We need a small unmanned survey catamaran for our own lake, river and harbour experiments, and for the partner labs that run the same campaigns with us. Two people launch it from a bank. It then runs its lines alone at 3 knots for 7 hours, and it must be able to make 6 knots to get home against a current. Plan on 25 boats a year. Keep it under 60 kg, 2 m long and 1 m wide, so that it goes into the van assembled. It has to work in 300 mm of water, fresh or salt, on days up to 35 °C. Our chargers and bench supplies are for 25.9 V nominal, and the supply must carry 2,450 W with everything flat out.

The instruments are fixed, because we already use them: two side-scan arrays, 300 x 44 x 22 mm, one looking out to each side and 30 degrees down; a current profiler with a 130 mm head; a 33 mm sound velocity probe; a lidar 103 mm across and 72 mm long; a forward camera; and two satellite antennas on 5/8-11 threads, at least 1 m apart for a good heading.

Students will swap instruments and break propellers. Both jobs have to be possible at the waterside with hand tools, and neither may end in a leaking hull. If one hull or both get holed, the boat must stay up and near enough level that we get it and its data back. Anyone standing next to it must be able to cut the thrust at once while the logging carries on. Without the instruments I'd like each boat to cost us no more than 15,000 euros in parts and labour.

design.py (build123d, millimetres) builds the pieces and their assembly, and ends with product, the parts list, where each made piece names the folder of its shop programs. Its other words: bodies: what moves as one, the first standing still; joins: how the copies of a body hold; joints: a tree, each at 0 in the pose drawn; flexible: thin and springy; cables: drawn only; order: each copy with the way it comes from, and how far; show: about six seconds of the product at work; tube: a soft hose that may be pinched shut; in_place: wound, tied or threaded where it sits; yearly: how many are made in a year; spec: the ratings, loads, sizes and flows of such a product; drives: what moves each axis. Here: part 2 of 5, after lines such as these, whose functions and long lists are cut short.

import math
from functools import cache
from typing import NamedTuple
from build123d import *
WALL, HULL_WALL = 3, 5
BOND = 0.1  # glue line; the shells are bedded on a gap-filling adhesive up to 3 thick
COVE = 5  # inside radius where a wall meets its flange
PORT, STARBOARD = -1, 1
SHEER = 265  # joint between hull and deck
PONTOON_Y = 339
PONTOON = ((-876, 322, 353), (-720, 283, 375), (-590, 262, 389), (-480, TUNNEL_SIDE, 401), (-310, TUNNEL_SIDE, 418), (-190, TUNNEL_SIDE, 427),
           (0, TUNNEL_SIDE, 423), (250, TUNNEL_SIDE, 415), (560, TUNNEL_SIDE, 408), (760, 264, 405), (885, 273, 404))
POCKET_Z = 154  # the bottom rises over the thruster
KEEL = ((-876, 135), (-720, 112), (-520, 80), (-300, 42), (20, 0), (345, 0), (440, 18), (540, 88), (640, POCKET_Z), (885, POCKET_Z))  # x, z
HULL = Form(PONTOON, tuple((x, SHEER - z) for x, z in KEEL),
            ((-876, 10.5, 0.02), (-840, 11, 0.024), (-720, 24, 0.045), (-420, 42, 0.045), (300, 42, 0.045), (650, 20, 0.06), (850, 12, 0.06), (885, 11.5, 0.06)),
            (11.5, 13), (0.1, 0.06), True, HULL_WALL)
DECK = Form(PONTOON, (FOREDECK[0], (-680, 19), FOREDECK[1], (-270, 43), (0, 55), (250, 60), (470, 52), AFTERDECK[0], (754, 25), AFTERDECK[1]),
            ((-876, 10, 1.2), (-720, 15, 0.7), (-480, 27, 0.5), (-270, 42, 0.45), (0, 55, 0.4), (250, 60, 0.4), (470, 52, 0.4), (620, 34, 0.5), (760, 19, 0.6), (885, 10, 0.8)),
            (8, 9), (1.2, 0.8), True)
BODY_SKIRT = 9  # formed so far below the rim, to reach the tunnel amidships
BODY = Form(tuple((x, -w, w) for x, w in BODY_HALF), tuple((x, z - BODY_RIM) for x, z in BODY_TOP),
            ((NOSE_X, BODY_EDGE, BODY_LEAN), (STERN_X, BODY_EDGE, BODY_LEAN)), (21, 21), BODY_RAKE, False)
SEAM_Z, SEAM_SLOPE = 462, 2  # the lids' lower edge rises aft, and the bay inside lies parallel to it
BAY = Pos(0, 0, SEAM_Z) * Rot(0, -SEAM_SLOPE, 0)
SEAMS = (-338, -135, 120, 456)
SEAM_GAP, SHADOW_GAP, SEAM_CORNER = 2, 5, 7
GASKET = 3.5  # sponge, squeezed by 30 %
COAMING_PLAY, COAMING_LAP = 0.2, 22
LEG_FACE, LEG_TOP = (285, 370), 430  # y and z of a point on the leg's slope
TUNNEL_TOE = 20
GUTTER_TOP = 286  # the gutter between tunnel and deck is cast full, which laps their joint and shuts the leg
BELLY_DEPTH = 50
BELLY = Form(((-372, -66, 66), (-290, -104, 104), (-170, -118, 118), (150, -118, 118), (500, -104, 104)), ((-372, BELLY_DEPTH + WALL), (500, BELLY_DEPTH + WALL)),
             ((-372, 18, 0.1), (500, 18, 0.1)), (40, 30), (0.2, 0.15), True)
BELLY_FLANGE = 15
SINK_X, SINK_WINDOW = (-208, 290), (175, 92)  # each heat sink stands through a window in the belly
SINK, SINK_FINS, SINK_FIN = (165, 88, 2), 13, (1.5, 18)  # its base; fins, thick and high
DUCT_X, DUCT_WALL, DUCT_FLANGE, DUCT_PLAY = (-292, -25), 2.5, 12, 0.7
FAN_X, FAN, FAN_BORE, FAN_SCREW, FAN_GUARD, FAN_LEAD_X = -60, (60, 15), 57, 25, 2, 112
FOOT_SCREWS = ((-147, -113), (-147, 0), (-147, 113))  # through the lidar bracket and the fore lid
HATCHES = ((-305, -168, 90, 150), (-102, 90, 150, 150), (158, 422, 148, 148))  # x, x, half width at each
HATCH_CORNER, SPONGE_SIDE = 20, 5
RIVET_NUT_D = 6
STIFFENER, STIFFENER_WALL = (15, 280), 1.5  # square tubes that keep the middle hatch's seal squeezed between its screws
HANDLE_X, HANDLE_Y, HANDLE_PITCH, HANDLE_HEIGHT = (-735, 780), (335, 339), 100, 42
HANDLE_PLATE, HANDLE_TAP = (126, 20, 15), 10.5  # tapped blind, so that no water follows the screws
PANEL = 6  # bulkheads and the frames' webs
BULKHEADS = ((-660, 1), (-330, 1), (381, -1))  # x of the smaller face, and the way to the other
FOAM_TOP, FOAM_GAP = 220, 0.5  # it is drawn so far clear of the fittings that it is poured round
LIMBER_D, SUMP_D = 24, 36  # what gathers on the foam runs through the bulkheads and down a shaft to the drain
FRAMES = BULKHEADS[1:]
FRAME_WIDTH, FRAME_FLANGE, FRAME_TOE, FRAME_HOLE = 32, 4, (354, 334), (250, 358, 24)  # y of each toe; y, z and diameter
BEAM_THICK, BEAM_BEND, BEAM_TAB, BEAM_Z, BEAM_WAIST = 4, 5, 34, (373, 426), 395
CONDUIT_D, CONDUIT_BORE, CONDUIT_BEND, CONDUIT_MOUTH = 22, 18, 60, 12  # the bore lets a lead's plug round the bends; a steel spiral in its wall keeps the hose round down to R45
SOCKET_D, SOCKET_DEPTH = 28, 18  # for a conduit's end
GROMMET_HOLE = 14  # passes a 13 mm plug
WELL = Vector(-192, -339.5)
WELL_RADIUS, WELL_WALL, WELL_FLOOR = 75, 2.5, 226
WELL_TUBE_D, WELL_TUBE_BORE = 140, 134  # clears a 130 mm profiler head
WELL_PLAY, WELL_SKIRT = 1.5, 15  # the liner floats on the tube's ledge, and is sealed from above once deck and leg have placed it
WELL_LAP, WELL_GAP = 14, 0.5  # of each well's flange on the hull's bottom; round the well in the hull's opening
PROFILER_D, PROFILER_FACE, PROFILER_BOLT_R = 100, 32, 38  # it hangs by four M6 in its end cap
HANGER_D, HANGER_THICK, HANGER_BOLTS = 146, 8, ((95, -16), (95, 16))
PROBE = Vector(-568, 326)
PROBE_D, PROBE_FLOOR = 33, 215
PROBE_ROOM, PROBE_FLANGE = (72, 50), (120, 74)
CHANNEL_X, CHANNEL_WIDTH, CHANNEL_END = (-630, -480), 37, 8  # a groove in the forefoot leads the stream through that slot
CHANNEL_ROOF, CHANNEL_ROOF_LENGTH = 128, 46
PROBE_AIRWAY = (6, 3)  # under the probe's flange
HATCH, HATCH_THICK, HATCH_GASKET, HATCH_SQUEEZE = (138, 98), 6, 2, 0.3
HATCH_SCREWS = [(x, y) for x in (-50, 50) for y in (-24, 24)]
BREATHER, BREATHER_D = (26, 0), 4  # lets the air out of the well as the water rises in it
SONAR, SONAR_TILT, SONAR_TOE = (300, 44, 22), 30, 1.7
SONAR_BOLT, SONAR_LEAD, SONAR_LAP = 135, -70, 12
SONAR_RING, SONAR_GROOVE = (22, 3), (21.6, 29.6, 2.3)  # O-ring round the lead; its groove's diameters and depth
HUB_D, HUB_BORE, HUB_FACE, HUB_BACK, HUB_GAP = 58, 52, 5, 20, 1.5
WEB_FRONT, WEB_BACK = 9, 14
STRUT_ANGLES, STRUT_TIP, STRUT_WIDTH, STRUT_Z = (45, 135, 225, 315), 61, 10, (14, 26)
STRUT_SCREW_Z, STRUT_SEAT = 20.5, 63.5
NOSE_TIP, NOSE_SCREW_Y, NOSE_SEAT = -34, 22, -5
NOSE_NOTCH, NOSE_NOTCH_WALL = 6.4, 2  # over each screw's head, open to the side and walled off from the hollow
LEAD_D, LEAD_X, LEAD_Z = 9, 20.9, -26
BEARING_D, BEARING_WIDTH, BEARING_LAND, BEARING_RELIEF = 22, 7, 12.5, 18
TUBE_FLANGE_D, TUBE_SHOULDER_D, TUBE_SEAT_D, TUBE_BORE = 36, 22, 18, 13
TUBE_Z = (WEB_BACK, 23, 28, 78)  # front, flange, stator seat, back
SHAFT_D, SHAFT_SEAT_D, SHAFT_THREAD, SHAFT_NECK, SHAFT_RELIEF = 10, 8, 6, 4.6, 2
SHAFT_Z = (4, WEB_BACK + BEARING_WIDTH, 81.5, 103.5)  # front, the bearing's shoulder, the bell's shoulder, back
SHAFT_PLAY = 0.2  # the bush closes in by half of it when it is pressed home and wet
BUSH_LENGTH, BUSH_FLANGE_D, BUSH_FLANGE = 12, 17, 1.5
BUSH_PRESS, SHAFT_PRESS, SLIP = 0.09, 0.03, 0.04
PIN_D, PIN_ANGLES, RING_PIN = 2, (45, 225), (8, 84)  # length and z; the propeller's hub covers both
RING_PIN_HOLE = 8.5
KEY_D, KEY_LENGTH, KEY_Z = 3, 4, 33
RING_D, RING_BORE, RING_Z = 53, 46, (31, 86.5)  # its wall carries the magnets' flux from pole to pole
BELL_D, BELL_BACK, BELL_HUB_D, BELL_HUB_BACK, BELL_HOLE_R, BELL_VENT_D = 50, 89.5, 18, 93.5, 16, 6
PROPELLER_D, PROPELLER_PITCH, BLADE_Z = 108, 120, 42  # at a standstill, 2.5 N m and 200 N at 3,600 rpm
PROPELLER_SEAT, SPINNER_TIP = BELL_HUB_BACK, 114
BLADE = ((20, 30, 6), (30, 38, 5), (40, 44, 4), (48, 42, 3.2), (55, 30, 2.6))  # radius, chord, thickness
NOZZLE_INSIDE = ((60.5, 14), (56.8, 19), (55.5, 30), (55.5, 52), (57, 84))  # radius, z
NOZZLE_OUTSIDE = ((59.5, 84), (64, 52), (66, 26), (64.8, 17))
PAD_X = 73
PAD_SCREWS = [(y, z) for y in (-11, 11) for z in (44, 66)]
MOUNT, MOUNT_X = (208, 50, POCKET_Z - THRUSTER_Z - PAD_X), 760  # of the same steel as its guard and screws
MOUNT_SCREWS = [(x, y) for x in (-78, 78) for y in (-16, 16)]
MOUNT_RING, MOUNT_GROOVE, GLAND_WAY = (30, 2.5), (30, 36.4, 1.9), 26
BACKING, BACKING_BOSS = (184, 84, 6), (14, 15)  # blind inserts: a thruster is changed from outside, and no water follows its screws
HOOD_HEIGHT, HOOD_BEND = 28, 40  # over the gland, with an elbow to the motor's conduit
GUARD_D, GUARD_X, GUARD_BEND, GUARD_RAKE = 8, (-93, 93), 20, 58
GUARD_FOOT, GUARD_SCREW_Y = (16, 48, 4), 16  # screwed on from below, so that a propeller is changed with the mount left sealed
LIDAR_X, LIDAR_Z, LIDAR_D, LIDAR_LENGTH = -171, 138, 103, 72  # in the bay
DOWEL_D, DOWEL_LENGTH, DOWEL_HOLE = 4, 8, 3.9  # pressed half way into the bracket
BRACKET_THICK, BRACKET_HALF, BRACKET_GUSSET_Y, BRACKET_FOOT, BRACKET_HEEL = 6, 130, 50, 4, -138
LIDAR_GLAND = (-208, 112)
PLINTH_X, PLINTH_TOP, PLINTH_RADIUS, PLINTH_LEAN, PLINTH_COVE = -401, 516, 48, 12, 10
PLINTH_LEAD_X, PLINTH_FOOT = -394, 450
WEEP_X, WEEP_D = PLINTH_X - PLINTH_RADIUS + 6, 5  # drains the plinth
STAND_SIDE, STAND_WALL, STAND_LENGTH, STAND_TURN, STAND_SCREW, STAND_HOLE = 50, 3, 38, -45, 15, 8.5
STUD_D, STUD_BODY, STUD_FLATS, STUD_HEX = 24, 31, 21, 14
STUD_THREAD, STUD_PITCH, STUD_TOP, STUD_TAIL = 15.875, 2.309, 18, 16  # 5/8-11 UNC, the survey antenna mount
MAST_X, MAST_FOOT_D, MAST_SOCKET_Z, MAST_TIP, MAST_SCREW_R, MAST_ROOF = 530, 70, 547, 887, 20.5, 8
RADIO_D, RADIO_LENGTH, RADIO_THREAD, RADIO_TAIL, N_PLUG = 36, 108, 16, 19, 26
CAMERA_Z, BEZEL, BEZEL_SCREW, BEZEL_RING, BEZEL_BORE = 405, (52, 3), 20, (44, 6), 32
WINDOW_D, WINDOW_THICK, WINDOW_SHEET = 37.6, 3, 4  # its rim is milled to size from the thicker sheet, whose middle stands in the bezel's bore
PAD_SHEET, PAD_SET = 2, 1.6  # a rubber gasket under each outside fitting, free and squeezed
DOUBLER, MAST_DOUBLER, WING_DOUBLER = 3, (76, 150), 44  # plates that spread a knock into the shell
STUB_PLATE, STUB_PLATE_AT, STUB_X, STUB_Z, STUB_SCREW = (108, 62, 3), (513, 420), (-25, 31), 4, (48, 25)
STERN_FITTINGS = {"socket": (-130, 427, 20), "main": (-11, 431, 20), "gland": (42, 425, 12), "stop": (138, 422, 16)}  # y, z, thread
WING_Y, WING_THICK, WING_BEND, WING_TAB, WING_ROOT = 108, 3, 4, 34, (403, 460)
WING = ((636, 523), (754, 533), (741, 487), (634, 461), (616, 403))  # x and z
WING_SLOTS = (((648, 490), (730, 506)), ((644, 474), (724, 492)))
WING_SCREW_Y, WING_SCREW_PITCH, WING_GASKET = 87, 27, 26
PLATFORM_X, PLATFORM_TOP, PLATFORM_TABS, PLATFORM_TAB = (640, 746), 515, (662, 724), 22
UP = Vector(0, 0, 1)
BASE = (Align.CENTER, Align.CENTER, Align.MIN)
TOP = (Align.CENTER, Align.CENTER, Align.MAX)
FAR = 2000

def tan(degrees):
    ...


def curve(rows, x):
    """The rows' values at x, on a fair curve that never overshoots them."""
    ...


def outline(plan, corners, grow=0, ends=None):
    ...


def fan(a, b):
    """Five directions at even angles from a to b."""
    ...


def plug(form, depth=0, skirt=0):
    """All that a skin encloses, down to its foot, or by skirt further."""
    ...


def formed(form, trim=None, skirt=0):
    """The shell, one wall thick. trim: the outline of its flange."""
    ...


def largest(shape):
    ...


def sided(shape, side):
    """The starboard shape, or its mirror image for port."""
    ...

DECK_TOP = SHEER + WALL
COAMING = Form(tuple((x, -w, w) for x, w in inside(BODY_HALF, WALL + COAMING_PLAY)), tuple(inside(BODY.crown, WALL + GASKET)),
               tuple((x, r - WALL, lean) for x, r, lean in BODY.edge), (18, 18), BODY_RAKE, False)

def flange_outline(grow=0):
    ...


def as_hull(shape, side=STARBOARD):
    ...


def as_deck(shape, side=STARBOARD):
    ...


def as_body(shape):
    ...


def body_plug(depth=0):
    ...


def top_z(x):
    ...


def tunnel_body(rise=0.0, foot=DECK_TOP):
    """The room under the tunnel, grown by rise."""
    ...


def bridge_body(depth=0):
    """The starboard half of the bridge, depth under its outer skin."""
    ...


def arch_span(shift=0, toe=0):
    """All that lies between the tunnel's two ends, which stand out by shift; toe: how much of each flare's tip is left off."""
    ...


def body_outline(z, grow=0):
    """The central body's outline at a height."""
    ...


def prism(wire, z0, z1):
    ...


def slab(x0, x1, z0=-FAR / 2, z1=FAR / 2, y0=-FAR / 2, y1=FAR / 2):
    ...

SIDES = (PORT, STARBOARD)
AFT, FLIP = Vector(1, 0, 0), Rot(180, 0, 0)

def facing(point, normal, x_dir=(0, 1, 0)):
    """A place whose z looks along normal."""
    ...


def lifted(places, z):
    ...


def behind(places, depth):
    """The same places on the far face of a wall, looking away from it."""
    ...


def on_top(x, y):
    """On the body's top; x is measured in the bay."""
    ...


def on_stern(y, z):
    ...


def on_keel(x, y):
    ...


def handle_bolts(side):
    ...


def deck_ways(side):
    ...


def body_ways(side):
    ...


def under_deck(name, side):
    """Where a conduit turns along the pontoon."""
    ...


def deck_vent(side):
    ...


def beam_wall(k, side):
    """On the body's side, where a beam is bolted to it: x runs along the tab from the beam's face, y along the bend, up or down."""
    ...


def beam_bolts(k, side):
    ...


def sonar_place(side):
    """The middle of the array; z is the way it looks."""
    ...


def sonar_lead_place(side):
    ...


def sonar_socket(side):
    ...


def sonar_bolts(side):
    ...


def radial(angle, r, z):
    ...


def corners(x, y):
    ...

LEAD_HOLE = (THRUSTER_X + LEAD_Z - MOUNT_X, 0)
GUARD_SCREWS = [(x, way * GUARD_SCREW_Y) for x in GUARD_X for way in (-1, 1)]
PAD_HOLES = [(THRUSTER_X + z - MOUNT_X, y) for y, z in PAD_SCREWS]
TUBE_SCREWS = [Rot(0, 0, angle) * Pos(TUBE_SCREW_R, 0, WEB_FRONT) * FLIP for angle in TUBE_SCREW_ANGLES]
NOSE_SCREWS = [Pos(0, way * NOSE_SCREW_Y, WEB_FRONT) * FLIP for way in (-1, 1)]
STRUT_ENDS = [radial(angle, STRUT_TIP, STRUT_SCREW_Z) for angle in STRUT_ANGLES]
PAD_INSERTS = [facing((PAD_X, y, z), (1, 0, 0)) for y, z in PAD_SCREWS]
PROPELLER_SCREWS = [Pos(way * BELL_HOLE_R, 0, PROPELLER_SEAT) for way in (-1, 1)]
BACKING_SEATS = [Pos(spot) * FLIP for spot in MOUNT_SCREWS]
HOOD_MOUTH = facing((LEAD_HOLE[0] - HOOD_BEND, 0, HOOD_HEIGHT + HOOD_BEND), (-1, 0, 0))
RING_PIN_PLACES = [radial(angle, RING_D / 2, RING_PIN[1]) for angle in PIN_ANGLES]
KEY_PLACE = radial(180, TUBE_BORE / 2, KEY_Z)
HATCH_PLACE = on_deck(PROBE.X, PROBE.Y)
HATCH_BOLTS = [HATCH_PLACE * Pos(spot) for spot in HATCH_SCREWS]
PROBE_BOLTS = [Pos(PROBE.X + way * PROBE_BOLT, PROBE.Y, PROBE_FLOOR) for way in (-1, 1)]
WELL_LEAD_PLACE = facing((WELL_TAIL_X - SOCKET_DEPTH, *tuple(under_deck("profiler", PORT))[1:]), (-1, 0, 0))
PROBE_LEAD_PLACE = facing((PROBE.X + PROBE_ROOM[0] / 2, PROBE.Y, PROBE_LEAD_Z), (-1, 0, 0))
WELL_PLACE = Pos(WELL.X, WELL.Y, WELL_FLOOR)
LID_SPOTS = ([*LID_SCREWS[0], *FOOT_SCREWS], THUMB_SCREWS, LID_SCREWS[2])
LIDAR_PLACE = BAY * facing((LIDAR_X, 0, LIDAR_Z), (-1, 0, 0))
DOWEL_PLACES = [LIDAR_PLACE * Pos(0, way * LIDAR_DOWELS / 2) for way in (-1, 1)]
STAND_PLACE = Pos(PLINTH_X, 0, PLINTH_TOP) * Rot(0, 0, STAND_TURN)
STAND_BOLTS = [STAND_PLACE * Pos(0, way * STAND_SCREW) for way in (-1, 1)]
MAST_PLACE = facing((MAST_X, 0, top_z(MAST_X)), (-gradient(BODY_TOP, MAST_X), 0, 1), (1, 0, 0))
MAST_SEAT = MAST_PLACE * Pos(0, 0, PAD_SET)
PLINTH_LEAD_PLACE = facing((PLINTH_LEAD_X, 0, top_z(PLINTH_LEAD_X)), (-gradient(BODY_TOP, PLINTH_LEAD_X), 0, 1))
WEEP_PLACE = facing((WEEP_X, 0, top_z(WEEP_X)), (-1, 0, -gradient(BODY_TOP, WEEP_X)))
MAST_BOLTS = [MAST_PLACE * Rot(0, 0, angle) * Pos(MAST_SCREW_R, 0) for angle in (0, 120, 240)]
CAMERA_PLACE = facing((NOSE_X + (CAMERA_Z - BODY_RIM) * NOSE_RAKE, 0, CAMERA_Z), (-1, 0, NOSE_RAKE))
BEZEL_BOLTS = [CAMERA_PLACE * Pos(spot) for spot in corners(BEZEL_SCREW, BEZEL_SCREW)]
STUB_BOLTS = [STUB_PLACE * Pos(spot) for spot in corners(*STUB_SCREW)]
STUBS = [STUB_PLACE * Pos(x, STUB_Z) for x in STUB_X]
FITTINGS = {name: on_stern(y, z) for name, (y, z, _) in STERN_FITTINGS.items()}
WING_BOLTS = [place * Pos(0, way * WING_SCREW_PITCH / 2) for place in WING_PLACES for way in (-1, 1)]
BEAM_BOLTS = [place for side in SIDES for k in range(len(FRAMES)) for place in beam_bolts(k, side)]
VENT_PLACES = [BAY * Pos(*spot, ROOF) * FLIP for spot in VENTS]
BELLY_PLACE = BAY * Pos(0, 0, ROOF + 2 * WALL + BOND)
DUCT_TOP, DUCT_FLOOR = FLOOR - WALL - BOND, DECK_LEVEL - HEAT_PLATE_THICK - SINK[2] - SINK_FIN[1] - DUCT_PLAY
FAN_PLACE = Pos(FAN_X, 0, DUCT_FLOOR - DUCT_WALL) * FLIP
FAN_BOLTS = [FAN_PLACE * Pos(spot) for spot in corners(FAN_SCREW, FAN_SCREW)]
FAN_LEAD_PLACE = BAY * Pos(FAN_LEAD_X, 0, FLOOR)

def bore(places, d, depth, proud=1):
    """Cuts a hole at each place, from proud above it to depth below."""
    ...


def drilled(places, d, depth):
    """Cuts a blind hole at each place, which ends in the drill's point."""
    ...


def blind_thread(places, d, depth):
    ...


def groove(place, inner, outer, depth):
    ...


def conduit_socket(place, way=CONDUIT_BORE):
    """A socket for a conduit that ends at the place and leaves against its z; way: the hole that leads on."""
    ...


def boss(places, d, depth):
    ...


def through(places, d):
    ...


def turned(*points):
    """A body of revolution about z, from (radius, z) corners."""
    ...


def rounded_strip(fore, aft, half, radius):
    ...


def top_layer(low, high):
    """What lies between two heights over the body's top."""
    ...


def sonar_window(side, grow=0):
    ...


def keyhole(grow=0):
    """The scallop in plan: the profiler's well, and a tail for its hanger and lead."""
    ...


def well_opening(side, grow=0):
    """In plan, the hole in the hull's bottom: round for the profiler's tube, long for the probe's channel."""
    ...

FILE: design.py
def deck(side):
    with BuildPart() as shell:
        add(as_deck(formed(DECK, flange_outline()), side))
        if side == PORT:
            add(prism(keyhole(WELL_WALL + WELL_PLAY), SHEER, 400), mode=Mode.SUBTRACT)
        else:
            with BuildSketch(Plane.XY.offset(SHEER)):
                with Locations(PROBE):
                    RectangleRounded(*PROBE_ROOM, 8)
            extrude(amount=60, mode=Mode.SUBTRACT)
            through(HATCH_BOLTS, 4.5)
        through(handle_bolts(side), 6.6)
        through([deck_vent(side)], 12.2)
        bore([place * Rot(0, 0, 60) for place in deck_ways(side)], CONDUIT_D, WALL + 3, 2)
    return shell.part


def make_port_deck():
    return deck(PORT)


def make_starboard_deck():
    return deck(STARBOARD)


def slice_at(shape, x):
    """The section of a body across x, laid flat: y to the right, z up."""
    plane = Plane.YZ.offset(x)
    return plane.to_local_coords(max(shape.intersect(Face.make_rect(FAR, FAR, plane)).faces(), key=lambda face: face.area))


def bulkhead(k, lead=None):
    x = BULKHEADS[k][0]
    near, far = curve(PONTOON, x)
    with BuildPart() as panel:
        with BuildSketch():
            add(slice_at(as_hull(plug(HULL, HULL_WALL + BOND)), x))
            add(slice_at(as_deck(plug(DECK, WALL + BOND)), x))
            with Locations(((near + far) / 2, SHEER)):
                Rectangle(far - near - 2 * HULL_WALL + 1, 2)
                Rectangle(far - near - 2 * HULL_WALL + 1, FAR, mode=Mode.INTERSECT)
            with Locations((PONTOON_Y, FOAM_TOP)):
                Circle(LIMBER_D / 2, mode=Mode.SUBTRACT)
            if lead:
                with Locations(tuple(under_deck(lead, STARBOARD))[1:]):
                    Circle(CONDUIT_D / 2 + 1, mode=Mode.SUBTRACT)
        extrude(amount=PANEL, dir=UP)
    return panel.part


def make_bow_bulkhead():
    return bulkhead(0)


def make_well_bulkhead():
    return bulkhead(1, "probe")


def make_stern_bulkhead():
    return bulkhead(2, "motor")


def upright(x, way, side):
    """Stands a flat panel across the boat, from x the given way."""
    return Location(Plane((x + way * PANEL * (way != side), 0, 0), (0, side, 0), (side, 0, 0)))


def make_handle_plate():
    with BuildPart() as plate:
        Box(*HANDLE_PLATE, align=TOP)
        blind_thread([Pos(way * HANDLE_PITCH / 2, 0) for way in (-1, 1)], 6, HANDLE_TAP)
    return plate.part


def sonar_tub(side, grow, depth):
    x, y = SONAR[0] / 2 + 2 + grow, SONAR[1] / 2 + 2 + grow
    return sonar_place(side) * slab(-x, x, -SONAR[2] / 2 - depth, 60, -y, y)


def sonar_bosses(side, grow=0):
    boss(lifted(sonar_bolts(side), -1), 13 + 2 * grow, 12 + grow)
    boss(lifted([sonar_lead_place(side)], -1), 36 + 2 * grow, 5 + grow)


def sonar_bay(side):
    with BuildPart() as bay:
        add(sonar_window(side, SONAR_LAP) - as_hull(plug(HULL, HULL_WALL + WALL), side))
        add(sonar_tub(side, WALL, WALL))
        add(as_hull(plug(HULL, HULL_WALL + 2 * BOND), side), mode=Mode.INTERSECT)
        sonar_bosses(side)
        add(sonar_tub(side, 0, 0), mode=Mode.SUBTRACT)
        bore(sonar_bolts(side), 6, 11)
        conduit_socket(sonar_socket(side))
        groove(sonar_lead_place(side), *SONAR_GROOVE)
    return bay.part


def make_port_sonar_bay():
    return sonar_bay(PORT)


def make_starboard_sonar_bay():
    return sonar_bay(STARBOARD)


def well_foot(side, grow=0):
    """Round a well, all that lies outside the top of its flange."""
    with BuildPart() as foot:
        add(prism(well_opening(side, WELL_LAP + grow), 0, SHEER))
        split(bisect_by=Plane(on_keel((WELL if side == PORT else PROBE).X, 0)).offset(-50 - grow), keep=Keep.TOP)
        add(as_hull(plug(HULL, HULL_WALL + WALL + grow), side), mode=Mode.SUBTRACT)
    return foot.part


def well_flange(side):
    """It lies on the inside of the hull's bottom, round a well."""
    return well_foot(side) & as_hull(plug(HULL, HULL_WALL + 2 * BOND), side)


def make_well_tube():
    with BuildPart() as tube:
        add(Solid.make_cylinder(WELL_TUBE_D / 2, WELL_FLOOR + 5, Plane((WELL.X, WELL.Y, -5))) & as_hull(plug(HULL), PORT))
        add(well_flange(PORT))
        boss(lifted([WELL_PLACE], -WELL_SKIRT - BOND), 2 * WELL_RADIUS, WALL)
        bore([WELL_PLACE], WELL_TUBE_BORE, WELL_FLOOR)
    return tube.part


def make_well_liner():
    bolts = [WELL_PLACE * Pos(spot) for spot in HANGER_BOLTS]
    with BuildPart() as liner:
        add(prism(keyhole(WELL_WALL), WELL_FLOOR - WALL, LEG_TOP))
        above = prism(keyhole(2 * WELL_WALL), DECK_TOP + 8, LEG_TOP + 5) - sided(bridge_body(), PORT) - as_deck(plug(DECK), PORT)
        add(above, mode=Mode.SUBTRACT)
        boss(lifted([WELL_PLACE], -1), WELL_TUBE_D + 2 * (WELL_PLAY + WELL_WALL), WELL_SKIRT - 1)
        boss(lifted(bolts, -1), 13, 13)
        add(prism(keyhole(), WELL_FLOOR, LEG_TOP), mode=Mode.SUBTRACT)
        bore([WELL_PLACE], WELL_TUBE_D + 2 * WELL_PLAY, WELL_SKIRT + 1)
        bore(bolts, 6, 11)
        boss([WELL_LEAD_PLACE], SOCKET_D, SOCKET_DEPTH + 1)
        conduit_socket(WELL_LEAD_PLACE * Pos(0, 0, -WELL_WALL), GROMMET_HOLE)
    return liner.part


def make_profiler_hanger():
    with BuildPart() as hanger:
        with BuildSketch() as plan:
            Circle(HANGER_D / 2)
            Rectangle(HANGER_BOLTS[0][0] + 12, 54, align=(Align.MIN, Align.CENTER))
            fillet(plan.vertices().filter_by_position(Axis.X, 30, FAR), 8)
            Circle(24 / 2, mode=Mode.SUBTRACT)
            with PolarLocations(PROFILER_BOLT_R, 4, 45):
                Circle(6.6 / 2, mode=Mode.SUBTRACT)
            with PolarLocations((PROFILER_D + WELL_TUBE_BORE) / 4, 6, 30):  # air and rain pass here
                Circle(12 / 2, mode=Mode.SUBTRACT)
            with Locations(*HANGER_BOLTS):
                Circle(5.5 / 2, mode=Mode.SUBTRACT)
        extrude(amount=HANGER_THICK)
    return hanger.part


def channel(grow=0):
    """The groove under the probe: a ramp up from the keel, a roof, and a ramp down again."""
    feet = [Vector(x, curve(KEEL, x)[0]) for x in CHANNEL_X]
    heads = [Vector(PROBE.X + way * CHANNEL_ROOF_LENGTH / 2, CHANNEL_ROOF) for way in (-1, 1)]
    fore, aft = (foot + (foot - head).normalized() * 10 for foot, head in zip(feet, heads))
    with BuildPart() as room:
        with BuildSketch(Plane.XZ.offset(-PROBE.Y)):
            Polygon(fore, aft, *heads[::-1], align=None)
            if grow:
                offset(amount=grow, kind=Kind.INTERSECTION)
        extrude(amount=CHANNEL_WIDTH / 2 + grow, both=True)
    return room.part


def probe_trunk(grow=0):
    """The outside of the probe's room, and of the tube under it."""
    wall = WELL_WALL + grow
    with BuildPart() as trunk:
        with BuildSketch(Plane.XY.offset(PROBE_FLOOR - 11 - grow)):
            with Locations(PROBE):
                RectangleRounded(PROBE_ROOM[0] + 2 * wall, PROBE_ROOM[1] + 2 * wall, 8 + wall)
        extrude(amount=120)
        boss([Pos(PROBE.X, PROBE.Y, PROBE_FLOOR)], PROBE_D + 3 + 2 * wall, PROBE_FLOOR - CHANNEL_ROOF)
    return trunk.part


def make_probe_well():
    roof = HATCH_PLACE * Pos(0, 0, -WALL)
    with BuildPart() as foot:
        add(prism(well_opening(STARBOARD, -WELL_GAP), 0, SHEER))
        split(bisect_by=Plane(on_keel(PROBE.X, 0)).offset(-HULL_WALL - WALL / 2), keep=Keep.TOP)
        add(channel(WELL_WALL) & prism(well_opening(STARBOARD, -WELL_GAP), 0, SHEER))
        add(as_hull(plug(HULL)), mode=Mode.INTERSECT)
    with BuildPart() as well:
        add(probe_trunk())
        with BuildSketch(Plane(roof)):
            RectangleRounded(*PROBE_FLANGE, 12)
        extrude(amount=-4)
        boss(lifted(HATCH_BOLTS, -WALL - 1), 11, 11)
        split(bisect_by=Plane(roof), keep=Keep.BOTTOM)
        add(foot.part)
        add(well_flange(STARBOARD))
        add(channel(), mode=Mode.SUBTRACT)
        with BuildSketch(Plane.XY.offset(PROBE_FLOOR)):
            with Locations(PROBE):
                RectangleRounded(*PROBE_ROOM, 8)
        extrude(amount=120, mode=Mode.SUBTRACT)
        bore([Pos(PROBE.X, PROBE.Y, PROBE_FLOOR)], PROBE_D + 3, PROBE_FLOOR)
        with Locations((PROBE.X, PROBE.Y, PROBE_FLOOR)):
            Box(PROBE_AIRWAY[0], PROBE_ROOM[1], PROBE_AIRWAY[1], align=TOP, mode=Mode.SUBTRACT)
        bore(PROBE_BOLTS, 5, 9)
        bore(lifted(HATCH_BOLTS, -WALL), 5, 9)
        conduit_socket(PROBE_LEAD_PLACE * Pos(0, 0, -WELL_WALL), GROMMET_HOLE)
    return well.part


def hatch_plan(grow=0):
    with BuildSketch() as plan:
        Rectangle(HATCH[0] + 2 * grow, HATCH[1] + 2 * grow)
        chamfer(plan.vertices().group_by(Axis.X)[0], 22)
        fillet(plan.vertices(), 6)
        with Locations(*HATCH_SCREWS):
            Circle(4.5 / 2, mode=Mode.SUBTRACT)
    return plan.sketch


def make_probe_hatch():
    with BuildPart() as hatch:
        extrude(hatch_plan(), amount=HATCH_THICK)
        with Locations(*[(x, y, HATCH_THICK) for x, y in HATCH_SCREWS]):
            CounterSinkHole(4.5 / 2, 9 / 2, counter_sink_angle=90)
        with Locations(BREATHER):
            Hole(BREATHER_D / 2)
    return hatch.part


def make_hatch_gasket():
    with BuildPart() as gasket:
        with BuildSketch():
            add(hatch_plan(-6))
            RectangleRounded(*PROBE_ROOM, 8, mode=Mode.SUBTRACT)
        extrude(amount=HATCH_GASKET)
    return gasket.part


# ---------------------------------------------------------------- thruster
def make_strut_base():
    with BuildPart() as base:
        add(turned((0, HUB_FACE), (HUB_D / 2, HUB_FACE), (HUB_D / 2, HUB_BACK), (HUB_D / 2 - 1.8, HUB_BACK), (HUB_D / 2 - 1.8, HUB_BACK + 3), (0, HUB_BACK + 3)))
        for angle in STRUT_ANGLES:
            for r, z, chord in ((HUB_BORE / 2 - 2, 11.5, 12), (STRUT_TIP - 8, STRUT_SCREW_Z - 0.5, 10)):
                with BuildSketch(Plane(radial(angle, r, z))):
                    Ellipse(3, chord / 2)
            loft()
            with Locations(radial(angle, STRUT_TIP, sum(STRUT_Z) / 2)):
                Box(STRUT_WIDTH, STRUT_Z[1] - STRUT_Z[0], 9, align=TOP)
        bore([Pos(0, 0, WEB_FRONT) * FLIP], HUB_BORE, 0, 10)
        bore([Pos(0, 0, WEB_BACK)], HUB_BORE, 0, 15)
        boss(lifted(NOSE_SCREWS, -1), 7.4, 8)
        add(sleeve(TUBE_FLANGE_D + 0.3, TUBE_FLANGE_D + 4, WEB_BACK, WEB_BACK + 2))
        bore([Pos(0, 0, WEB_BACK)], BEARING_RELIEF, 6)
        bore([Pos(LEAD_X, 0, WEB_BACK)], LEAD_D + 1, 6, 3)
        bore(TUBE_SCREWS, 3.4, 6)
        bore(NOSE_SCREWS + STRUT_ENDS, 4, 7)
    return base.part


def make_nose_cone():
    with BuildPart() as hollow:
        with BuildSketch(Plane.XZ):
            with Locations((0, HUB_FACE)):
                Ellipse(HUB_BORE / 2 - 2, HUB_FACE - NOSE_TIP - 4)
                Rectangle(FAR, FAR, align=(Align.MIN, Align.MAX), mode=Mode.INTERSECT)
        revolve(axis=Axis.Z)
        bore(lifted(NOSE_SCREWS, WEB_FRONT - NOSE_SEAT), NOSE_NOTCH + 2 * NOSE_NOTCH_WALL, NOSE_NOTCH_WALL, 30)
    with BuildPart() as cone:
        with BuildSketch(Plane.XZ):
            with Locations((0, HUB_FACE)):
                Ellipse(HUB_D / 2, HUB_FACE - NOSE_TIP)
                Rectangle(FAR, FAR, align=(Align.MIN, Align.MAX), mode=Mode.INTERSECT)
            Polygon((HUB_BORE / 2 - 2, HUB_FACE), (HUB_BORE / 2 - 0.2, HUB_FACE), (HUB_BORE / 2 - 0.2, HUB_FACE + 2.3), (HUB_BORE / 2 - 0.7, HUB_FACE + 3), (HUB_BORE / 2 - 2, HUB_FACE + 3), align=None)
        revolve(axis=Axis.Z)
        add(hollow.part, mode=Mode.SUBTRACT)
        boss([Pos(0, way * NOSE_SCREW_Y, WEB_FRONT) for way in (-1, 1)], 7, WEB_FRONT - NOSE_SEAT)
        with BuildSketch(Plane.XY.offset(NOSE_SEAT)):
            with GridLocations(0, HUB_D, 1, 2):
                SlotCenterToCenter(HUB_D - 2 * NOSE_SCREW_Y, NOSE_NOTCH, rotation=90)
        extrude(amount=NOSE_TIP - NOSE_SEAT, mode=Mode.SUBTRACT)
        bore(NOSE_SCREWS, 3.4, 1, 30)
        with BuildSketch(Plane.YZ.offset(12)):
            SlotCenterToCenter(40, LEAD_D + 2, rotation=90)
        extrude(amount=30, mode=Mode.SUBTRACT)
    return cone.part


def tube_outline():
    """Radius and z along the bearing tube's outside, from the front."""
    front, flange, seat, back = TUBE_Z
    a, b, c = (TUBE_SEAT_D - SLIP) / 2, TUBE_FLANGE_D / 2, TUBE_SHOULDER_D / 2
    return [(b - 0.5, front), (b, front + 0.5), (b, flange), (c, flange), (c, seat), (a, seat), (a, back - 0.5), (a - 0.5, back)]


def bearing_seat():
    """From the tube's front; its shoulder bears on the outer ring only."""
    front, shoulder, a, b = TUBE_Z[0], SHAFT_Z[1], BEARING_D / 2, BEARING_RELIEF / 2
    return [(a + 0.4, front), (a, front + 0.4), (a, shoulder), (b, shoulder), (b, shoulder + 1), (TUBE_BORE / 2, shoulder + 1)]


def make_bearing_tube():
    back, r = TUBE_Z[-1], TUBE_BORE / 2
    with BuildPart() as tube:
        add(turned(*tube_outline(), (r + 0.4, back), (r, back - 0.4), *bearing_seat()[::-1]))
        bore(lifted(TUBE_SCREWS, WEB_FRONT - WEB_BACK), 3, 10)
        bore([Pos(LEAD_X, 0, TUBE_Z[1])], LEAD_D + 2, 10)
        bore([KEY_PLACE], KEY_D, 1, KEY_LENGTH)
    return tube.part


def bush_outline():
    r = (TUBE_BORE + BUSH_PRESS) / 2
    return [(BUSH_FLANGE_D / 2, -BUSH_FLANGE), (BUSH_FLANGE_D / 2, 0), (r, 0), (r, BUSH_LENGTH - 0.5), (r - 0.5, BUSH_LENGTH)]


def make_bush():
    with BuildPart() as bush:
        add(turned(*bush_outline(), (SHAFT_D / 2, BUSH_LENGTH), (SHAFT_D / 2, -BUSH_FLANGE)))
    return bush.part


def shaft_end(tip, face, shoulder, seat):
    """Radius and z from a tip over its thread, relief and seat to the shoulder; the washer, which bears on face, is centred on the thread."""
    way, r = math.copysign(1, shoulder - tip), SHAFT_THREAD / 2
    start = face + way * (SHAFT_RELIEF - 0.5)
    relief = start - way * SHAFT_RELIEF
    return [(r - 0.6, tip), (r, tip + way * 0.6), (r, relief), (SHAFT_NECK / 2, relief), (SHAFT_NECK / 2, start), (seat / 2 - 0.4, start), (seat / 2, start + way * 0.4),
            (seat / 2, shoulder), ((SHAFT_D - SHAFT_PLAY) / 2, shoulder)]


def shaft_ends():
    front, bearing, bell, back = SHAFT_Z
    return shaft_end(front, TUBE_Z[0], bearing, SHAFT_SEAT_D), shaft_end(back, BELL_HUB_BACK, bell, SHAFT_SEAT_D + SHAFT_PRESS)


def make_shaft():
    fore, aft = shaft_ends()
    with BuildPart() as shaft:
        add(turned((0, SHAFT_Z[0]), *fore, *aft[::-1], (0, SHAFT_Z[-1])))
    return shaft.part


def bell_outline():
    spigot, hub, front, back = (RING_BORE - SLIP) / 2, BELL_HUB_D / 2, SHAFT_Z[2], BELL_HUB_BACK
    return [(spigot - 0.5, front), (spigot, front + 0.5), (spigot, RING_Z[1]), (BELL_D / 2, RING_Z[1]), (BELL_D / 2, BELL_BACK - 0.5), (BELL_D / 2 - 0.5, BELL_BACK),
            (hub, BELL_BACK), (hub, back - 0.5), (hub - 0.5, back)]


def make_rotor_bell():
    with BuildPart() as bell:
        add(turned(*bell_outline(), (SHAFT_SEAT_D / 2, BELL_HUB_BACK), (SHAFT_SEAT_D / 2, SHAFT_Z[2])))
        bore(PROPELLER_SCREWS, 4, 20)
        bore([Rot(0, 0, 90) * place for place in PROPELLER_SCREWS], BELL_VENT_D, 20)
        drilled(RING_PIN_PLACES, PIN_D, RING_PIN_HOLE)
    return bell.part

def make_starboard_propeller():
    hub, lip = HUB_D / 2 + 0.2, HUB_BACK + 3 + HUB_GAP
    ring, bell, step = RING_D / 2 + 0.2, BELL_D / 2 + 0.2, RING_Z[1] + 0.5
    with BuildPart() as screw:
        for angle in (0, 120, 240):
            for r, chord, thick in BLADE:
                with BuildSketch(Plane(radial(angle, r, BLADE_Z))):
                    with Locations(((r - BLADE[0][0]) / 8, 0)):
                        Ellipse(chord / 2, thick / 2, rotation=math.degrees(math.atan2(PROPELLER_PITCH, 2 * math.pi * max(r, HUB_D / 2))))
            loft()
        Cylinder(PROPELLER_D / 2, 200, mode=Mode.INTERSECT)
        with BuildSketch(Plane.XZ):
            with BuildLine():
                Polyline((3, SPINNER_TIP), (0, SPINNER_TIP), (0, HUB_BACK + HUB_GAP), (hub, HUB_BACK + HUB_GAP), (hub, RING_Z[1]))
                ThreePointArc((hub, RING_Z[1]), (20, SPINNER_TIP - 11), (3, SPINNER_TIP))
            make_face()
        revolve(axis=Axis.Z)
        add(turned((0, HUB_BACK), (HUB_D / 2 - 1.1, HUB_BACK), (HUB_D / 2 - 1.1, lip), (ring + 0.6, lip), (ring, lip + 0.8),
                   (ring, step), (bell + 0.5, step), (bell, step + 0.5), (bell, BELL_BACK), (0, BELL_BACK)), mode=Mode.SUBTRACT)
        bore([Pos(0, 0, SHAFT_Z[-1])], BELL_HUB_D + 0.3, 20, 2)
        bore(PROPELLER_SCREWS, 4.5, 6)
        bore(PROPELLER_SCREWS, 8, 0, 20)
        bore([Rot(0, 0, 90) * place for place in PROPELLER_SCREWS], BELL_VENT_D, 6, 20)
    return screw.part


def make_port_propeller():
    with BuildPart() as screw:
        add(make_starboard_propeller())
        mirror(about=Plane.XZ, mode=Mode.REPLACE)
    return screw.part


def make_nozzle():
    with BuildPart() as nozzle:
        with BuildSketch(Plane.XZ):
            with BuildLine():
                Spline(*NOZZLE_INSIDE[:3], tangents=((-1, 0), (0, 1)))
                Polyline(*NOZZLE_INSIDE[2:], NOZZLE_OUTSIDE[0])
                Spline(*NOZZLE_OUTSIDE, NOZZLE_INSIDE[0], tangents=((0.16, -1), (-1, 0)))
            make_face()
        revolve(axis=Axis.Z)
        with BuildSketch(Plane.YZ.offset(PAD_X)):
            with Locations((0, (PAD_SCREWS[0][1] + PAD_SCREWS[1][1]) / 2)):
                RectangleRounded(38, 38, 8)
        extrude(amount=NOZZLE_INSIDE[-1][0] + 0.5 - PAD_X)
        with Locations(*[radial(angle, STRUT_TIP + 0.1, STRUT_Z[1] - 10) for angle in STRUT_ANGLES]):
            Box(STRUT_WIDTH + 0.4, 20, 12, align=TOP, mode=Mode.SUBTRACT)
        bore(STRUT_ENDS, 3.4, 1, 10)
        bore(lifted(STRUT_ENDS, STRUT_SEAT - STRUT_TIP), 6.6, 0, 10)
        bore(PAD_INSERTS, 6, 12)
    return nozzle.part


def make_thruster_mount():
    with BuildPart() as mount:
        with BuildSketch():
            RectangleRounded(*MOUNT[:2], 6)
        extrude(amount=-MOUNT[2])
        with Locations(*PAD_HOLES):
            CounterSinkHole(5.5 / 2, 11.4 / 2, counter_sink_angle=90)
        bore([Pos(spot) for spot in MOUNT_SCREWS], 5.5, 10)
        bore([Pos(spot) for spot in GUARD_SCREWS], 4, 10)
        bore([Pos(LEAD_HOLE)], 16, 10)
        groove(Pos(LEAD_HOLE), *MOUNT_GROOVE)
    return mount.part


def hood(wide, narrow, mode=Mode.ADD):
    """A cylinder with a tapered top over the gland, and an elbow from it; wide and narrow are radii."""
    add(Pos(LEAD_HOLE) * turned((0, 0), (wide, 0), (wide, HOOD_HEIGHT - 7), (narrow, HOOD_HEIGHT), (0, HOOD_HEIGHT)), mode=mode)
    elbow = Axis((LEAD_HOLE[0] - HOOD_BEND, 0, HOOD_HEIGHT), (0, -1, 0))
    add(Solid.revolve(Face(Wire.make_circle(narrow, Plane((*LEAD_HOLE, HOOD_HEIGHT)))), 90, elbow), mode=mode)


def backing_body(grow=0):
    with BuildPart() as plate:
        with BuildSketch(Plane.XY.offset(-grow)):
            RectangleRounded(BACKING[0] + 2 * grow, BACKING[1] + 2 * grow, 16)
            with Locations((12, 0)):
                RectangleRounded(104 - 2 * grow, 56 - 2 * grow, 10, mode=Mode.SUBTRACT)
        extrude(amount=BACKING[2] + 2 * grow)
        boss(BACKING_SEATS, BACKING_BOSS[0] + 2 * grow, BACKING_BOSS[1] + grow)
        hood(GLAND_WAY / 2 + WALL + grow, SOCKET_D / 2 + grow)
        boss([HOOD_MOUTH * FLIP], SOCKET_D + 2 * grow, SOCKET_DEPTH + grow)
    return plate.part


def make_backing_plate():
    with BuildPart() as plate:
        add(backing_body())
        bore(BACKING_SEATS, 6, 12)
        hood(GLAND_WAY / 2, CONDUIT_BORE / 2, Mode.SUBTRACT)
        bore([HOOD_MOUTH], CONDUIT_D, 0, SOCKET_DEPTH)
    return plate.part


def guard_corners():
    low, top = GUARD_D / 2, POCKET_Z - MOUNT[2] - 1
    return [Vector(x, 0, z) for x, z in ((GUARD_X[0], top), (GUARD_X[0], low + GUARD_RAKE), (GUARD_X[0] + GUARD_RAKE, low), (GUARD_X[1], low), (GUARD_X[1], top))]


def make_guard():
    with BuildPart() as guard:
        with BuildLine() as path:
            FilletPolyline(*guard_corners(), radius=GUARD_BEND)
        with BuildSketch(Plane(guard_corners()[0])):
            Circle(GUARD_D / 2)
        sweep(path=path.line)
    return guard.part


def make_guard_foot():
    with BuildPart() as foot:
        with BuildSketch():
            RectangleRounded(*GUARD_FOOT[:2], 4)
            Circle(GUARD_D / 2 + 0.1, mode=Mode.SUBTRACT)
            with GridLocations(0, 2 * GUARD_SCREW_Y, 1, 2):
                Circle(4.5 / 2, mode=Mode.SUBTRACT)
        extrude(amount=GUARD_FOOT[2])
    return foot.part


# ---------------------------------------------------------------- bridge and central body
def belly_outline(grow):
    return outline(BELLY.plan, tuple(r + grow for r in BELLY.corners), grow)


def make_tunnel():
    with BuildPart() as tunnel:
        add(tunnel_body(WALL))
        add(tunnel_body(0, DECK_TOP - 5), mode=Mode.SUBTRACT)
        add(arch_span(0, TUNNEL_TOE) + prism(body_outline(360), 300, 420), mode=Mode.INTERSECT)
        add(prism(belly_outline(COVE + 1), 300, 420), mode=Mode.SUBTRACT)
        split(bisect_by=Plane.XY.offset(DECK_TOP + BOND))
        through(VENT_PLACES, 12.2)
    return tunnel.part


def make_belly_pan():
    with BuildPart() as pan:
        add(formed(BELLY, belly_outline(BELLY_FLANGE)).mirror(Plane.XY))
        with BuildSketch():
            with Locations(*[(x, 0) for x in SINK_X]):
                RectangleRounded(*SINK_WINDOW, 8)
        extrude(amount=-2 * BELLY_DEPTH, mode=Mode.SUBTRACT)
        through([BELLY_PLACE.inverse() * FAN_LEAD_PLACE], GROMMET_HOLE)
    return pan.part


def make_fan_duct():
    """A trough round and under the fore heat sink's fins, open forward, with the fan's mouth in its floor."""
    (fore, aft), half = DUCT_X, SINK[1] / 2 + DUCT_PLAY
    with BuildPart() as duct:
        for reach, top, foot in ((DUCT_WALL, DUCT_TOP, DUCT_FLOOR - DUCT_WALL), (DUCT_WALL + DUCT_FLANGE, DUCT_TOP, DUCT_TOP - DUCT_WALL)):
            with BuildSketch(Plane.XY.offset(foot)) as plan:
                with Locations((fore, 0)):
                    Rectangle(aft + reach - fore, 2 * (half + reach), align=(Align.MIN, Align.CENTER))
                fillet(plan.vertices().group_by(Axis.X)[-1], 4 + reach)
            extrude(amount=top - foot)
        with BuildSketch(Plane.XY.offset(DUCT_FLOOR)):
            add(rounded_strip(fore - 10, aft, half, 4))
        extrude(amount=DUCT_TOP - DUCT_FLOOR, mode=Mode.SUBTRACT)
        boss(FAN_BOLTS, 10, 10)
        bore(FAN_BOLTS, 5, 11)
        bore([FAN_PLACE], FAN_BORE, DUCT_WALL + 1)
    return duct.part


def leg(side):
    with BuildPart() as shell:
        add(bridge_body())
        add(bridge_body(WALL), mode=Mode.SUBTRACT)
        add(slab(-FAR, FAR, GUTTER_TOP, FAR, 60, 395), mode=Mode.INTERSECT)
        add(tunnel_body(WALL + BOND), mode=Mode.SUBTRACT)
        add(Pos(0, 0, BOND) * as_deck(plug(DECK)), mode=Mode.SUBTRACT)
        add(body_plug(-BOND), mode=Mode.SUBTRACT)
        if side == PORT:
            add(sided(prism(keyhole(WELL_WALL + WELL_PLAY), SHEER, LEG_TOP + 5), PORT), mode=Mode.SUBTRACT)
        add(sided(largest(shell.part), side), mode=Mode.REPLACE)
    return shell.part


def make_port_leg():
    return leg(PORT)


def make_starboard_leg():
    return leg(STARBOARD)


def in_the_leg(k, start, end, depth):
    """What lies depth inside the starboard leg's hollow, between two distances from a frame's face."""
    x, way = FRAMES[k]
    with BuildPart() as room:
        add(slab(*sorted((x + way * start, x + way * end)), GUTTER_TOP + BOND + depth, LEG_TOP, 100, FRAME_TOE[k] - depth))
        add(bridge_body(WALL + BOND + depth), mode=Mode.INTERSECT)
        for other in (tunnel_body(WALL + BOND + depth), Pos(0, 0, BOND) * as_deck(plug(DECK, -depth)), body_plug(-BOND - depth)):
            add(other, mode=Mode.SUBTRACT)
    return largest(room.part)


def leg_frame(k, side):
    """A web with a flange all round, which laps deck, tunnel, body and leg."""
    x, way = FRAMES[k]
    with BuildPart() as frame:
        add(in_the_leg(k, 0, FRAME_WIDTH, 0))
        add(in_the_leg(k, PANEL, FRAME_WIDTH + 1, FRAME_FLANGE), mode=Mode.SUBTRACT)
        bore([facing((x, *FRAME_HOLE[:2]), (-way, 0, 0))], FRAME_HOLE[2], PANEL + 1)
        bore(beam_bolts(k, STARBOARD), 5.5, 1, FRAME_FLANGE + 1)
        add(sided(frame.part, side), mode=Mode.REPLACE)
    return frame.part


def make_port_fore_frame():
    return leg_frame(0, PORT)


def make_starboard_fore_frame():
    return leg_frame(0, STARBOARD)


def make_port_aft_frame():
    return leg_frame(1, PORT)


def make_starboard_aft_frame():
    return leg_frame(1, STARBOARD)


def cross_beam(k):
    """A web across the bay, with a tab at each end that is folded to the body's side."""
    (x, way), (low, high), t = FRAMES[k], BEAM_Z, BEAM_THICK
    wall, outer = beam_wall(k, STARBOARD), BEAM_BEND + t
    face, up = Vector(-way, 0, 0), math.copysign(1, wall.y_dir.Z) * wall.y_dir
    setback = outer * tan(face.get_angle(wall.z_dir) / 2)
    corner = wall.origin - wall.z_dir * (WALL + BOND) + up * (low - wall.origin.Z)
    corner += wall.x_dir * ((x - corner.X) / wall.x_dir.X)
    centre = corner + wall.x_dir * setback - wall.z_dir * outer
    foot, head = (centre + face * outer + up * rise for rise in (0, high - low))
    with BuildPart() as beam:
        with BuildLine():
            arcs = [ThreePointArc(*[centre + n * r for n in fan(face, wall.z_dir)[::2]]) for r in (outer, BEAM_BEND)]
            Polyline(arcs[0] @ 1, *[arc @ 1 + wall.x_dir * (BEAM_TAB - setback) for arc in arcs], arcs[1] @ 1)
            Line(arcs[0] @ 0, arcs[1] @ 0)
        extrude(Face(Wire(beam.pending_edges)), amount=high - low, dir=up)
        with BuildSketch(Plane.YZ.offset(x)):
            Polygon((0, BEAM_WAIST), (foot.Y - 44, BEAM_WAIST), (foot.Y - 12, foot.Z), (foot.Y, foot.Z), (head.Y, head.Z), (0, head.Z), align=None)
        extrude(amount=way * t)
        bore(lifted(beam_bolts(k, STARBOARD), -WALL), 5.5, t + 1)
        mirror(about=Plane.XZ)
    return beam.part


def make_fore_beam():
    return cross_beam(0)


def make_aft_beam():
    return cross_beam(1)


def body_holes():
    """Place and diameter of each hole drilled in the central body."""
    rows = [(body_ways(PORT) + body_ways(STARBOARD), CONDUIT_D), ([PLINTH_LEAD_PLACE, MAST_PLACE], GROMMET_HOLE), ([CAMERA_PLACE], 25), (BEZEL_BOLTS + STUB_BOLTS, 3.4), (STUBS, 16.5),
            (WING_BOLTS + BEAM_BOLTS, 5.5), (MAST_BOLTS, 4.5), *[([FITTINGS[name]], d + 0.5) for name, (_, _, d) in STERN_FITTINGS.items()]]
    return [(place, d) for places, d in rows for place in places]


def trimmed_body():
    with BuildPart() as body:
        add(as_body(formed(BODY, skirt=BODY_SKIRT)))
        add(tunnel_body(WALL + BOND), mode=Mode.SUBTRACT)
        with BuildSketch(Plane.XZ) as opening:
            ends = (SEAMS[0] - 2.5, SEAMS[-1] + 1)
            Polygon(*[(x, SEAM_Z - SHADOW_GAP / 2 + x * tan(SEAM_SLOPE)) for x in ends], *[(x, 600) for x in ends[::-1]], align=None)
            fillet(opening.vertices(), SEAM_CORNER)
        extrude(amount=300, both=True, mode=Mode.SUBTRACT)
    return body.part


def make_body():
    with BuildPart() as body:
        add(trimmed_body())
        add([place * Solid.make_cylinder(d / 2, WALL + 4, Plane((0, 0, -WALL - 2))) for place, d in body_holes()], mode=Mode.SUBTRACT)
    return body.part


def to_bay(shape):
    return BAY.inverse() * shape


def hatch_outline(k, grow=0):
    fore, aft, fore_half, aft_half = HATCHES[k]
    with BuildSketch() as plan:
        Polygon((fore, -fore_half), (aft, -aft_half), (aft, aft_half), (fore, fore_half), align=None)
        fillet(plan.vertices(), HATCH_CORNER)
        if grow:
            offset(amount=grow)
    return plan.sketch.face().outer_wire()


def lid_bolts(k):
    return [on_top(*spot) for spot in LID_SPOTS[k]]


COAMING_ENDS = (SEAMS[0] - COAMING_LAP, SEAMS[-1] + COAMING_LAP)


def make_coaming():
    with BuildPart() as coaming:
        add(to_bay(as_body(formed(COAMING))))
        add(slab(*COAMING_ENDS, -COAMING_LAP), mode=Mode.INTERSECT)
        add([prism(hatch_outline(k), 0, 100) for k in range(3)], mode=Mode.SUBTRACT)
        through([to_bay(place) for k in range(3) for place in lifted(lid_bolts(k), -WALL - GASKET)], RIVET_NUT_D)
    return coaming.part


def lid_ends(k):
    return SEAMS[k] + SEAM_GAP / 2, SEAMS[k + 1] - SEAM_GAP / 2


def lid(k):
    with BuildPart() as cover:
        add(to_bay(as_body(formed(BODY))))
        add(slab(*lid_ends(k), SHADOW_GAP / 2), mode=Mode.INTERSECT)
        through([to_bay(place) for place in lid_bolts(k)], 4.5)
        if k == 0:
            through([to_bay(on_top(*LIDAR_GLAND))], 16.5)
    return cover.part


def make_fore_lid():
    return lid(0)


def make_middle_lid():
    return lid(1)


def make_aft_lid():
    return lid(2)


def make_stiffener():
    side, length = STIFFENER
    with BuildPart() as tube:
        with BuildSketch(Plane.XZ):
            with Locations((0, -side / 2)):
                Rectangle(side, side)
                Rectangle(side - 2 * STIFFENER_WALL, side - 2 * STIFFENER_WALL, mode=Mode.SUBTRACT)
        extrude(amount=length / 2, both=True)
    return tube.part


def make_lidar_bracket():
    radius, foot = LIDAR_D / 2 + 1, to_bay(on_top(LIDAR_X, 0)).position.Z
    shoulder = Vector(radius * math.cos(math.radians(20)), LIDAR_Z + radius * math.sin(math.radians(20)))
    with BuildPart() as bracket:
        with BuildSketch(Plane.YZ.offset(LIDAR_X)):
            with BuildLine():
                crown = ThreePointArc((0, LIDAR_Z + radius), (radius * math.sin(0.5), LIDAR_Z + radius * math.cos(0.5)), shoulder)
                Spline(shoulder, (78, foot + 26), (BRACKET_HALF, foot + BRACKET_FOOT + 1), tangents=(crown % 1, (1, -0.12)))
                Polyline((BRACKET_HALF, foot + BRACKET_FOOT + 1), (BRACKET_HALF, foot - 10), (0, foot - 10), (0, LIDAR_Z + radius))
            make_face()
            with BuildSketch(mode=Mode.SUBTRACT) as window:
                Polygon((58, foot + 8), (88, foot + 8), (58, foot + 40), align=None)
                fillet(window.vertices(), 2.5)
            mirror(about=Plane.YZ)
        extrude(amount=BRACKET_THICK)
        for side in SIDES:
            with BuildSketch(Plane.XZ.offset(side * BRACKET_GUSSET_Y)):
                Polygon((LIDAR_X + 1, foot - 5), (BRACKET_HEEL - 1, foot - 5), (BRACKET_HEEL - 1, foot + 6), (LIDAR_X + BRACKET_THICK - 1, LIDAR_Z + 8), (LIDAR_X + 1, LIDAR_Z + 8), align=None)
            extrude(amount=2, both=True)
        add(to_bay(top_layer(-8, BRACKET_FOOT)) & slab(LIDAR_X + 1, BRACKET_HEEL, 0, 200, 1 - BRACKET_HALF, BRACKET_HALF - 1))
        add(to_bay(top_layer(-30, 0)), mode=Mode.SUBTRACT)
        drilled([to_bay(place) for place in DOWEL_PLACES], DOWEL_HOLE, DOWEL_LENGTH / 2)
        bore([to_bay(LIDAR_PLACE)], 6.8, BRACKET_THICK + 1)
        bore([to_bay(on_top(*spot)) for spot in FOOT_SCREWS], 4.5, 1, 5)
    return bracket.part


def plinth_cone(depth=0):
    height, r = PLINTH_TOP - PLINTH_FOOT, PLINTH_RADIUS - depth
    return Solid.make_cone(r + height * tan(PLINTH_LEAN), r, height, Plane((PLINTH_X, 0, PLINTH_FOOT)))


def make_plinth():
    with BuildPart() as plinth:
        add(plinth_cone())
        fillet(plinth.edges().group_by(Axis.Z)[-1], 6)
        with Locations((PLINTH_X, 0, PLINTH_FOOT)):
            Cylinder(PLINTH_RADIUS - 6, PLINTH_TOP - 11 - PLINTH_FOOT, align=BASE, mode=Mode.SUBTRACT)
        add(body_plug(-BOND), mode=Mode.SUBTRACT)
        bore(STAND_BOLTS, 5, 9)
        bore([STAND_PLACE], 12, 15)
        bore([WEEP_PLACE], WEEP_D, 3, 25)
    return plinth.part


def make_antenna_stand():
    with BuildPart() as stand:
        with BuildSketch(Plane.YZ):
            with Locations((0, STAND_SIDE / 2)):
                Rectangle(STAND_SIDE, STAND_SIDE)
                Rectangle(STAND_SIDE - 2 * STAND_WALL, STAND_SIDE - 2 * STAND_WALL, mode=Mode.SUBTRACT)
        extrude(amount=STAND_LENGTH / 2, both=True)
        bore([Pos(0, 0, STAND_SIDE)], STAND_HOLE, STAND_SIDE + 1)
        bore([Pos(0, way * STAND_SCREW, STAND_SIDE) for way in (-1, 1)], 4.5, STAND_SIDE + 1)
    return stand.part


def stud_outline():
    """From the M8 tail to the 5/8-11 tip."""
    r, tip, top = STUD_D / 2, STUD_THREAD / 2, STUD_BODY + STUD_TOP
    return [(3.2, -STUD_TAIL), (4, 0.8 - STUD_TAIL), (4, -2.5), (3, -2.5), (3, 0), (r - 0.5, 0), (r, 0.5), (r, STUD_HEX), (10, STUD_HEX), (10, STUD_BODY),
            (6.2, STUD_BODY), (6.2, STUD_BODY + 5), (tip, STUD_BODY + 5), (tip, top - 1.6), (tip - 1.6, top)]


def make_antenna_stud():
    with BuildPart() as stud:
        add(turned((0, -STUD_TAIL), *stud_outline(), (0, STUD_BODY + STUD_TOP)))
        with Locations(*[radial(angle, STUD_FLATS / 2, STUD_HEX / 2) for angle in range(0, 360, 60)]):
            Box(20, STUD_HEX + 1, 5, align=BASE, mode=Mode.SUBTRACT)
    return stud.part


def make_mast_base():
    foot = top_z(MAST_X)
    with BuildPart() as base:
        with Locations(MAST_SEAT):
            Cylinder(MAST_FOOT_D / 2, 4.5, align=BASE)
        fillet(base.faces().sort_by(Axis.Z)[-1].edges(), 2)
        add(Pos(MAST_X, 0) * turned((0, foot - 6), (26, foot - 6), (26, MAST_SOCKET_Z - 22), (24, MAST_SOCKET_Z - 18), (20, MAST_SOCKET_Z - 15), (20, MAST_SOCKET_Z - 1), (19, MAST_SOCKET_Z), (0, MAST_SOCKET_Z)))
        split(bisect_by=Plane(MAST_SEAT))
        with Locations((MAST_X, 0)):
            fluted(40, MAST_SOCKET_Z - 14, MAST_SOCKET_Z, 20)
        bore([Pos(MAST_X, 0, MAST_SOCKET_Z)], RADIO_THREAD + 0.5, 16)
        bore([Pos(MAST_X, 0, MAST_SOCKET_Z)], 29, 70, -2 * MAST_ROOF - 2)
        # The nut lies in a hexagon, and the radio is screwed down into it
        add(Pos(MAST_X, 0, MAST_SOCKET_Z - MAST_ROOF) * hexagon(1.5 * RADIO_THREAD + 0.5, -MAST_ROOF - 3, 0), mode=Mode.SUBTRACT)
        bore(behind(MAST_BOLTS, -PAD_SET), 5, 10)
    return base.part


def make_camera_bezel():
    with BuildPart() as bezel:
        with BuildSketch():
            RectangleRounded(BEZEL[0], BEZEL[0], 4)
        extrude(amount=BEZEL[1])
        Cylinder(BEZEL_RING[0] / 2, BEZEL_RING[1], align=BASE)
        bore([Pos()], BEZEL_BORE, 1, 10)
        bore([Pos()], WINDOW_D + 0.4, 1, WINDOW_THICK)
        bore([Pos(spot) for spot in corners(BEZEL_SCREW, BEZEL_SCREW)], 3.4, 1, 10)
    return bezel.part


def make_camera_window():
    with BuildPart() as window:
        Cylinder(WINDOW_D / 2, WINDOW_THICK, align=BASE)
        Cylinder(BEZEL_BORE / 2 - 0.2, WINDOW_SHEET, align=BASE)
    return window.part


def make_camera_gasket():
    with BuildPart() as gasket:
        with BuildSketch():
            RectangleRounded(BEZEL[0], BEZEL[0], 4)
            Circle(27 / 2, mode=Mode.SUBTRACT)
            with Locations(*corners(BEZEL_SCREW, BEZEL_SCREW)):
                Circle(3.1 / 2, mode=Mode.SUBTRACT)
        extrude(amount=PAD_SHEET)
    return gasket.part


def make_mast_gasket():
    with BuildPart() as gasket:
        with BuildSketch():
            Circle(MAST_FOOT_D / 2)
            Circle(26 / 2, mode=Mode.SUBTRACT)
            with PolarLocations(MAST_SCREW_R, 3):
                Circle(4.1 / 2, mode=Mode.SUBTRACT)
        extrude(amount=PAD_SHEET)
    return gasket.part


def make_mast_doubler():
    with BuildPart() as doubler:
        with BuildSketch():
            RectangleRounded(*MAST_DOUBLER, 20)
            Circle(22 / 2, mode=Mode.SUBTRACT)
            with PolarLocations(MAST_SCREW_R, 3):
                Circle(4.5 / 2, mode=Mode.SUBTRACT)
        extrude(amount=DOUBLER)
    return doubler.part


def stub_sheet(thickness, play):
    with BuildPart() as plate:
        with BuildSketch():
            RectangleRounded(*STUB_PLATE[:2], 5)
            with Locations(*[(x, STUB_Z) for x in STUB_X]):
                Circle((16 + play) / 2, mode=Mode.SUBTRACT)
            with Locations(*corners(*STUB_SCREW)):
                Circle((3 + play) / 2, mode=Mode.SUBTRACT)
        extrude(amount=thickness)
    return plate.part


def make_stub_plate():
    return stub_sheet(STUB_PLATE[2], 0.5)


def make_stub_gasket():
    return stub_sheet(PAD_SHEET, 0.1)


def wing_sheet(width, thickness, hole):
    with BuildPart() as plate:
        with BuildSketch():
            RectangleRounded(width, WING_ROOT[1] - WING_ROOT[0], 5)
            with GridLocations(0, WING_SCREW_PITCH, 1, 2):
                Circle(hole / 2, mode=Mode.SUBTRACT)
        extrude(amount=thickness)
    return plate.part


def make_wing_gasket():
    return wing_sheet(WING_GASKET, PAD_SHEET, 5.1)


def make_wing_doubler():
    return wing_sheet(WING_DOUBLER, DOUBLER, 5.5)


def wing(side):
    root = on_stern(0, WING_ROOT[0]) * Pos(0, 0, PAD_SET)
    reach, height = WING_THICK + WING_BEND, WING_ROOT[1] - WING_ROOT[0]
    heel, head = ((root * Pos(0, up, reach)).position for up in (0, height))
    with BuildPart() as plate:
        with BuildSketch(Plane.XZ.offset(-WING_Y)) as blade:
            Polygon((heel.X, heel.Z), *WING[::-1], (head.X + 3, head.Z + 18), (head.X, head.Z), align=None)
            fillet(blade.vertices().filter_by_position(Axis.X, head.X + 12, FAR), 6)
            for a, b in WING_SLOTS:
                SlotCenterPoint((Vector(a) + Vector(b)) / 2, b, 7, mode=Mode.SUBTRACT)
            with Locations(*[(x, PLATFORM_TOP - WING_THICK / 2) for x in PLATFORM_TABS]):
                Rectangle(PLATFORM_TAB + 0.4, WING_THICK + 0.3, mode=Mode.SUBTRACT)
        extrude(amount=WING_THICK)
        with BuildSketch(Plane(root * Rot(90, 0, 0))):
            with Locations((WING_Y - reach, reach)):
                Circle(reach)
                Circle(WING_BEND, mode=Mode.SUBTRACT)
                Rectangle(FAR, FAR, align=(Align.MIN, Align.MAX), mode=Mode.INTERSECT)
            with Locations((WING_Y - reach, 0)):
                Rectangle(WING_TAB - reach, WING_THICK, align=(Align.MAX, Align.MIN))
        extrude(amount=-height)
        bore(WING_BOLTS[2:], 5.5, 1, 8)
        add(sided(plate.part, side), mode=Mode.REPLACE)
    return plate.part


def make_port_wing():
    return wing(PORT)


def make_starboard_wing():
    return wing(STARBOARD)
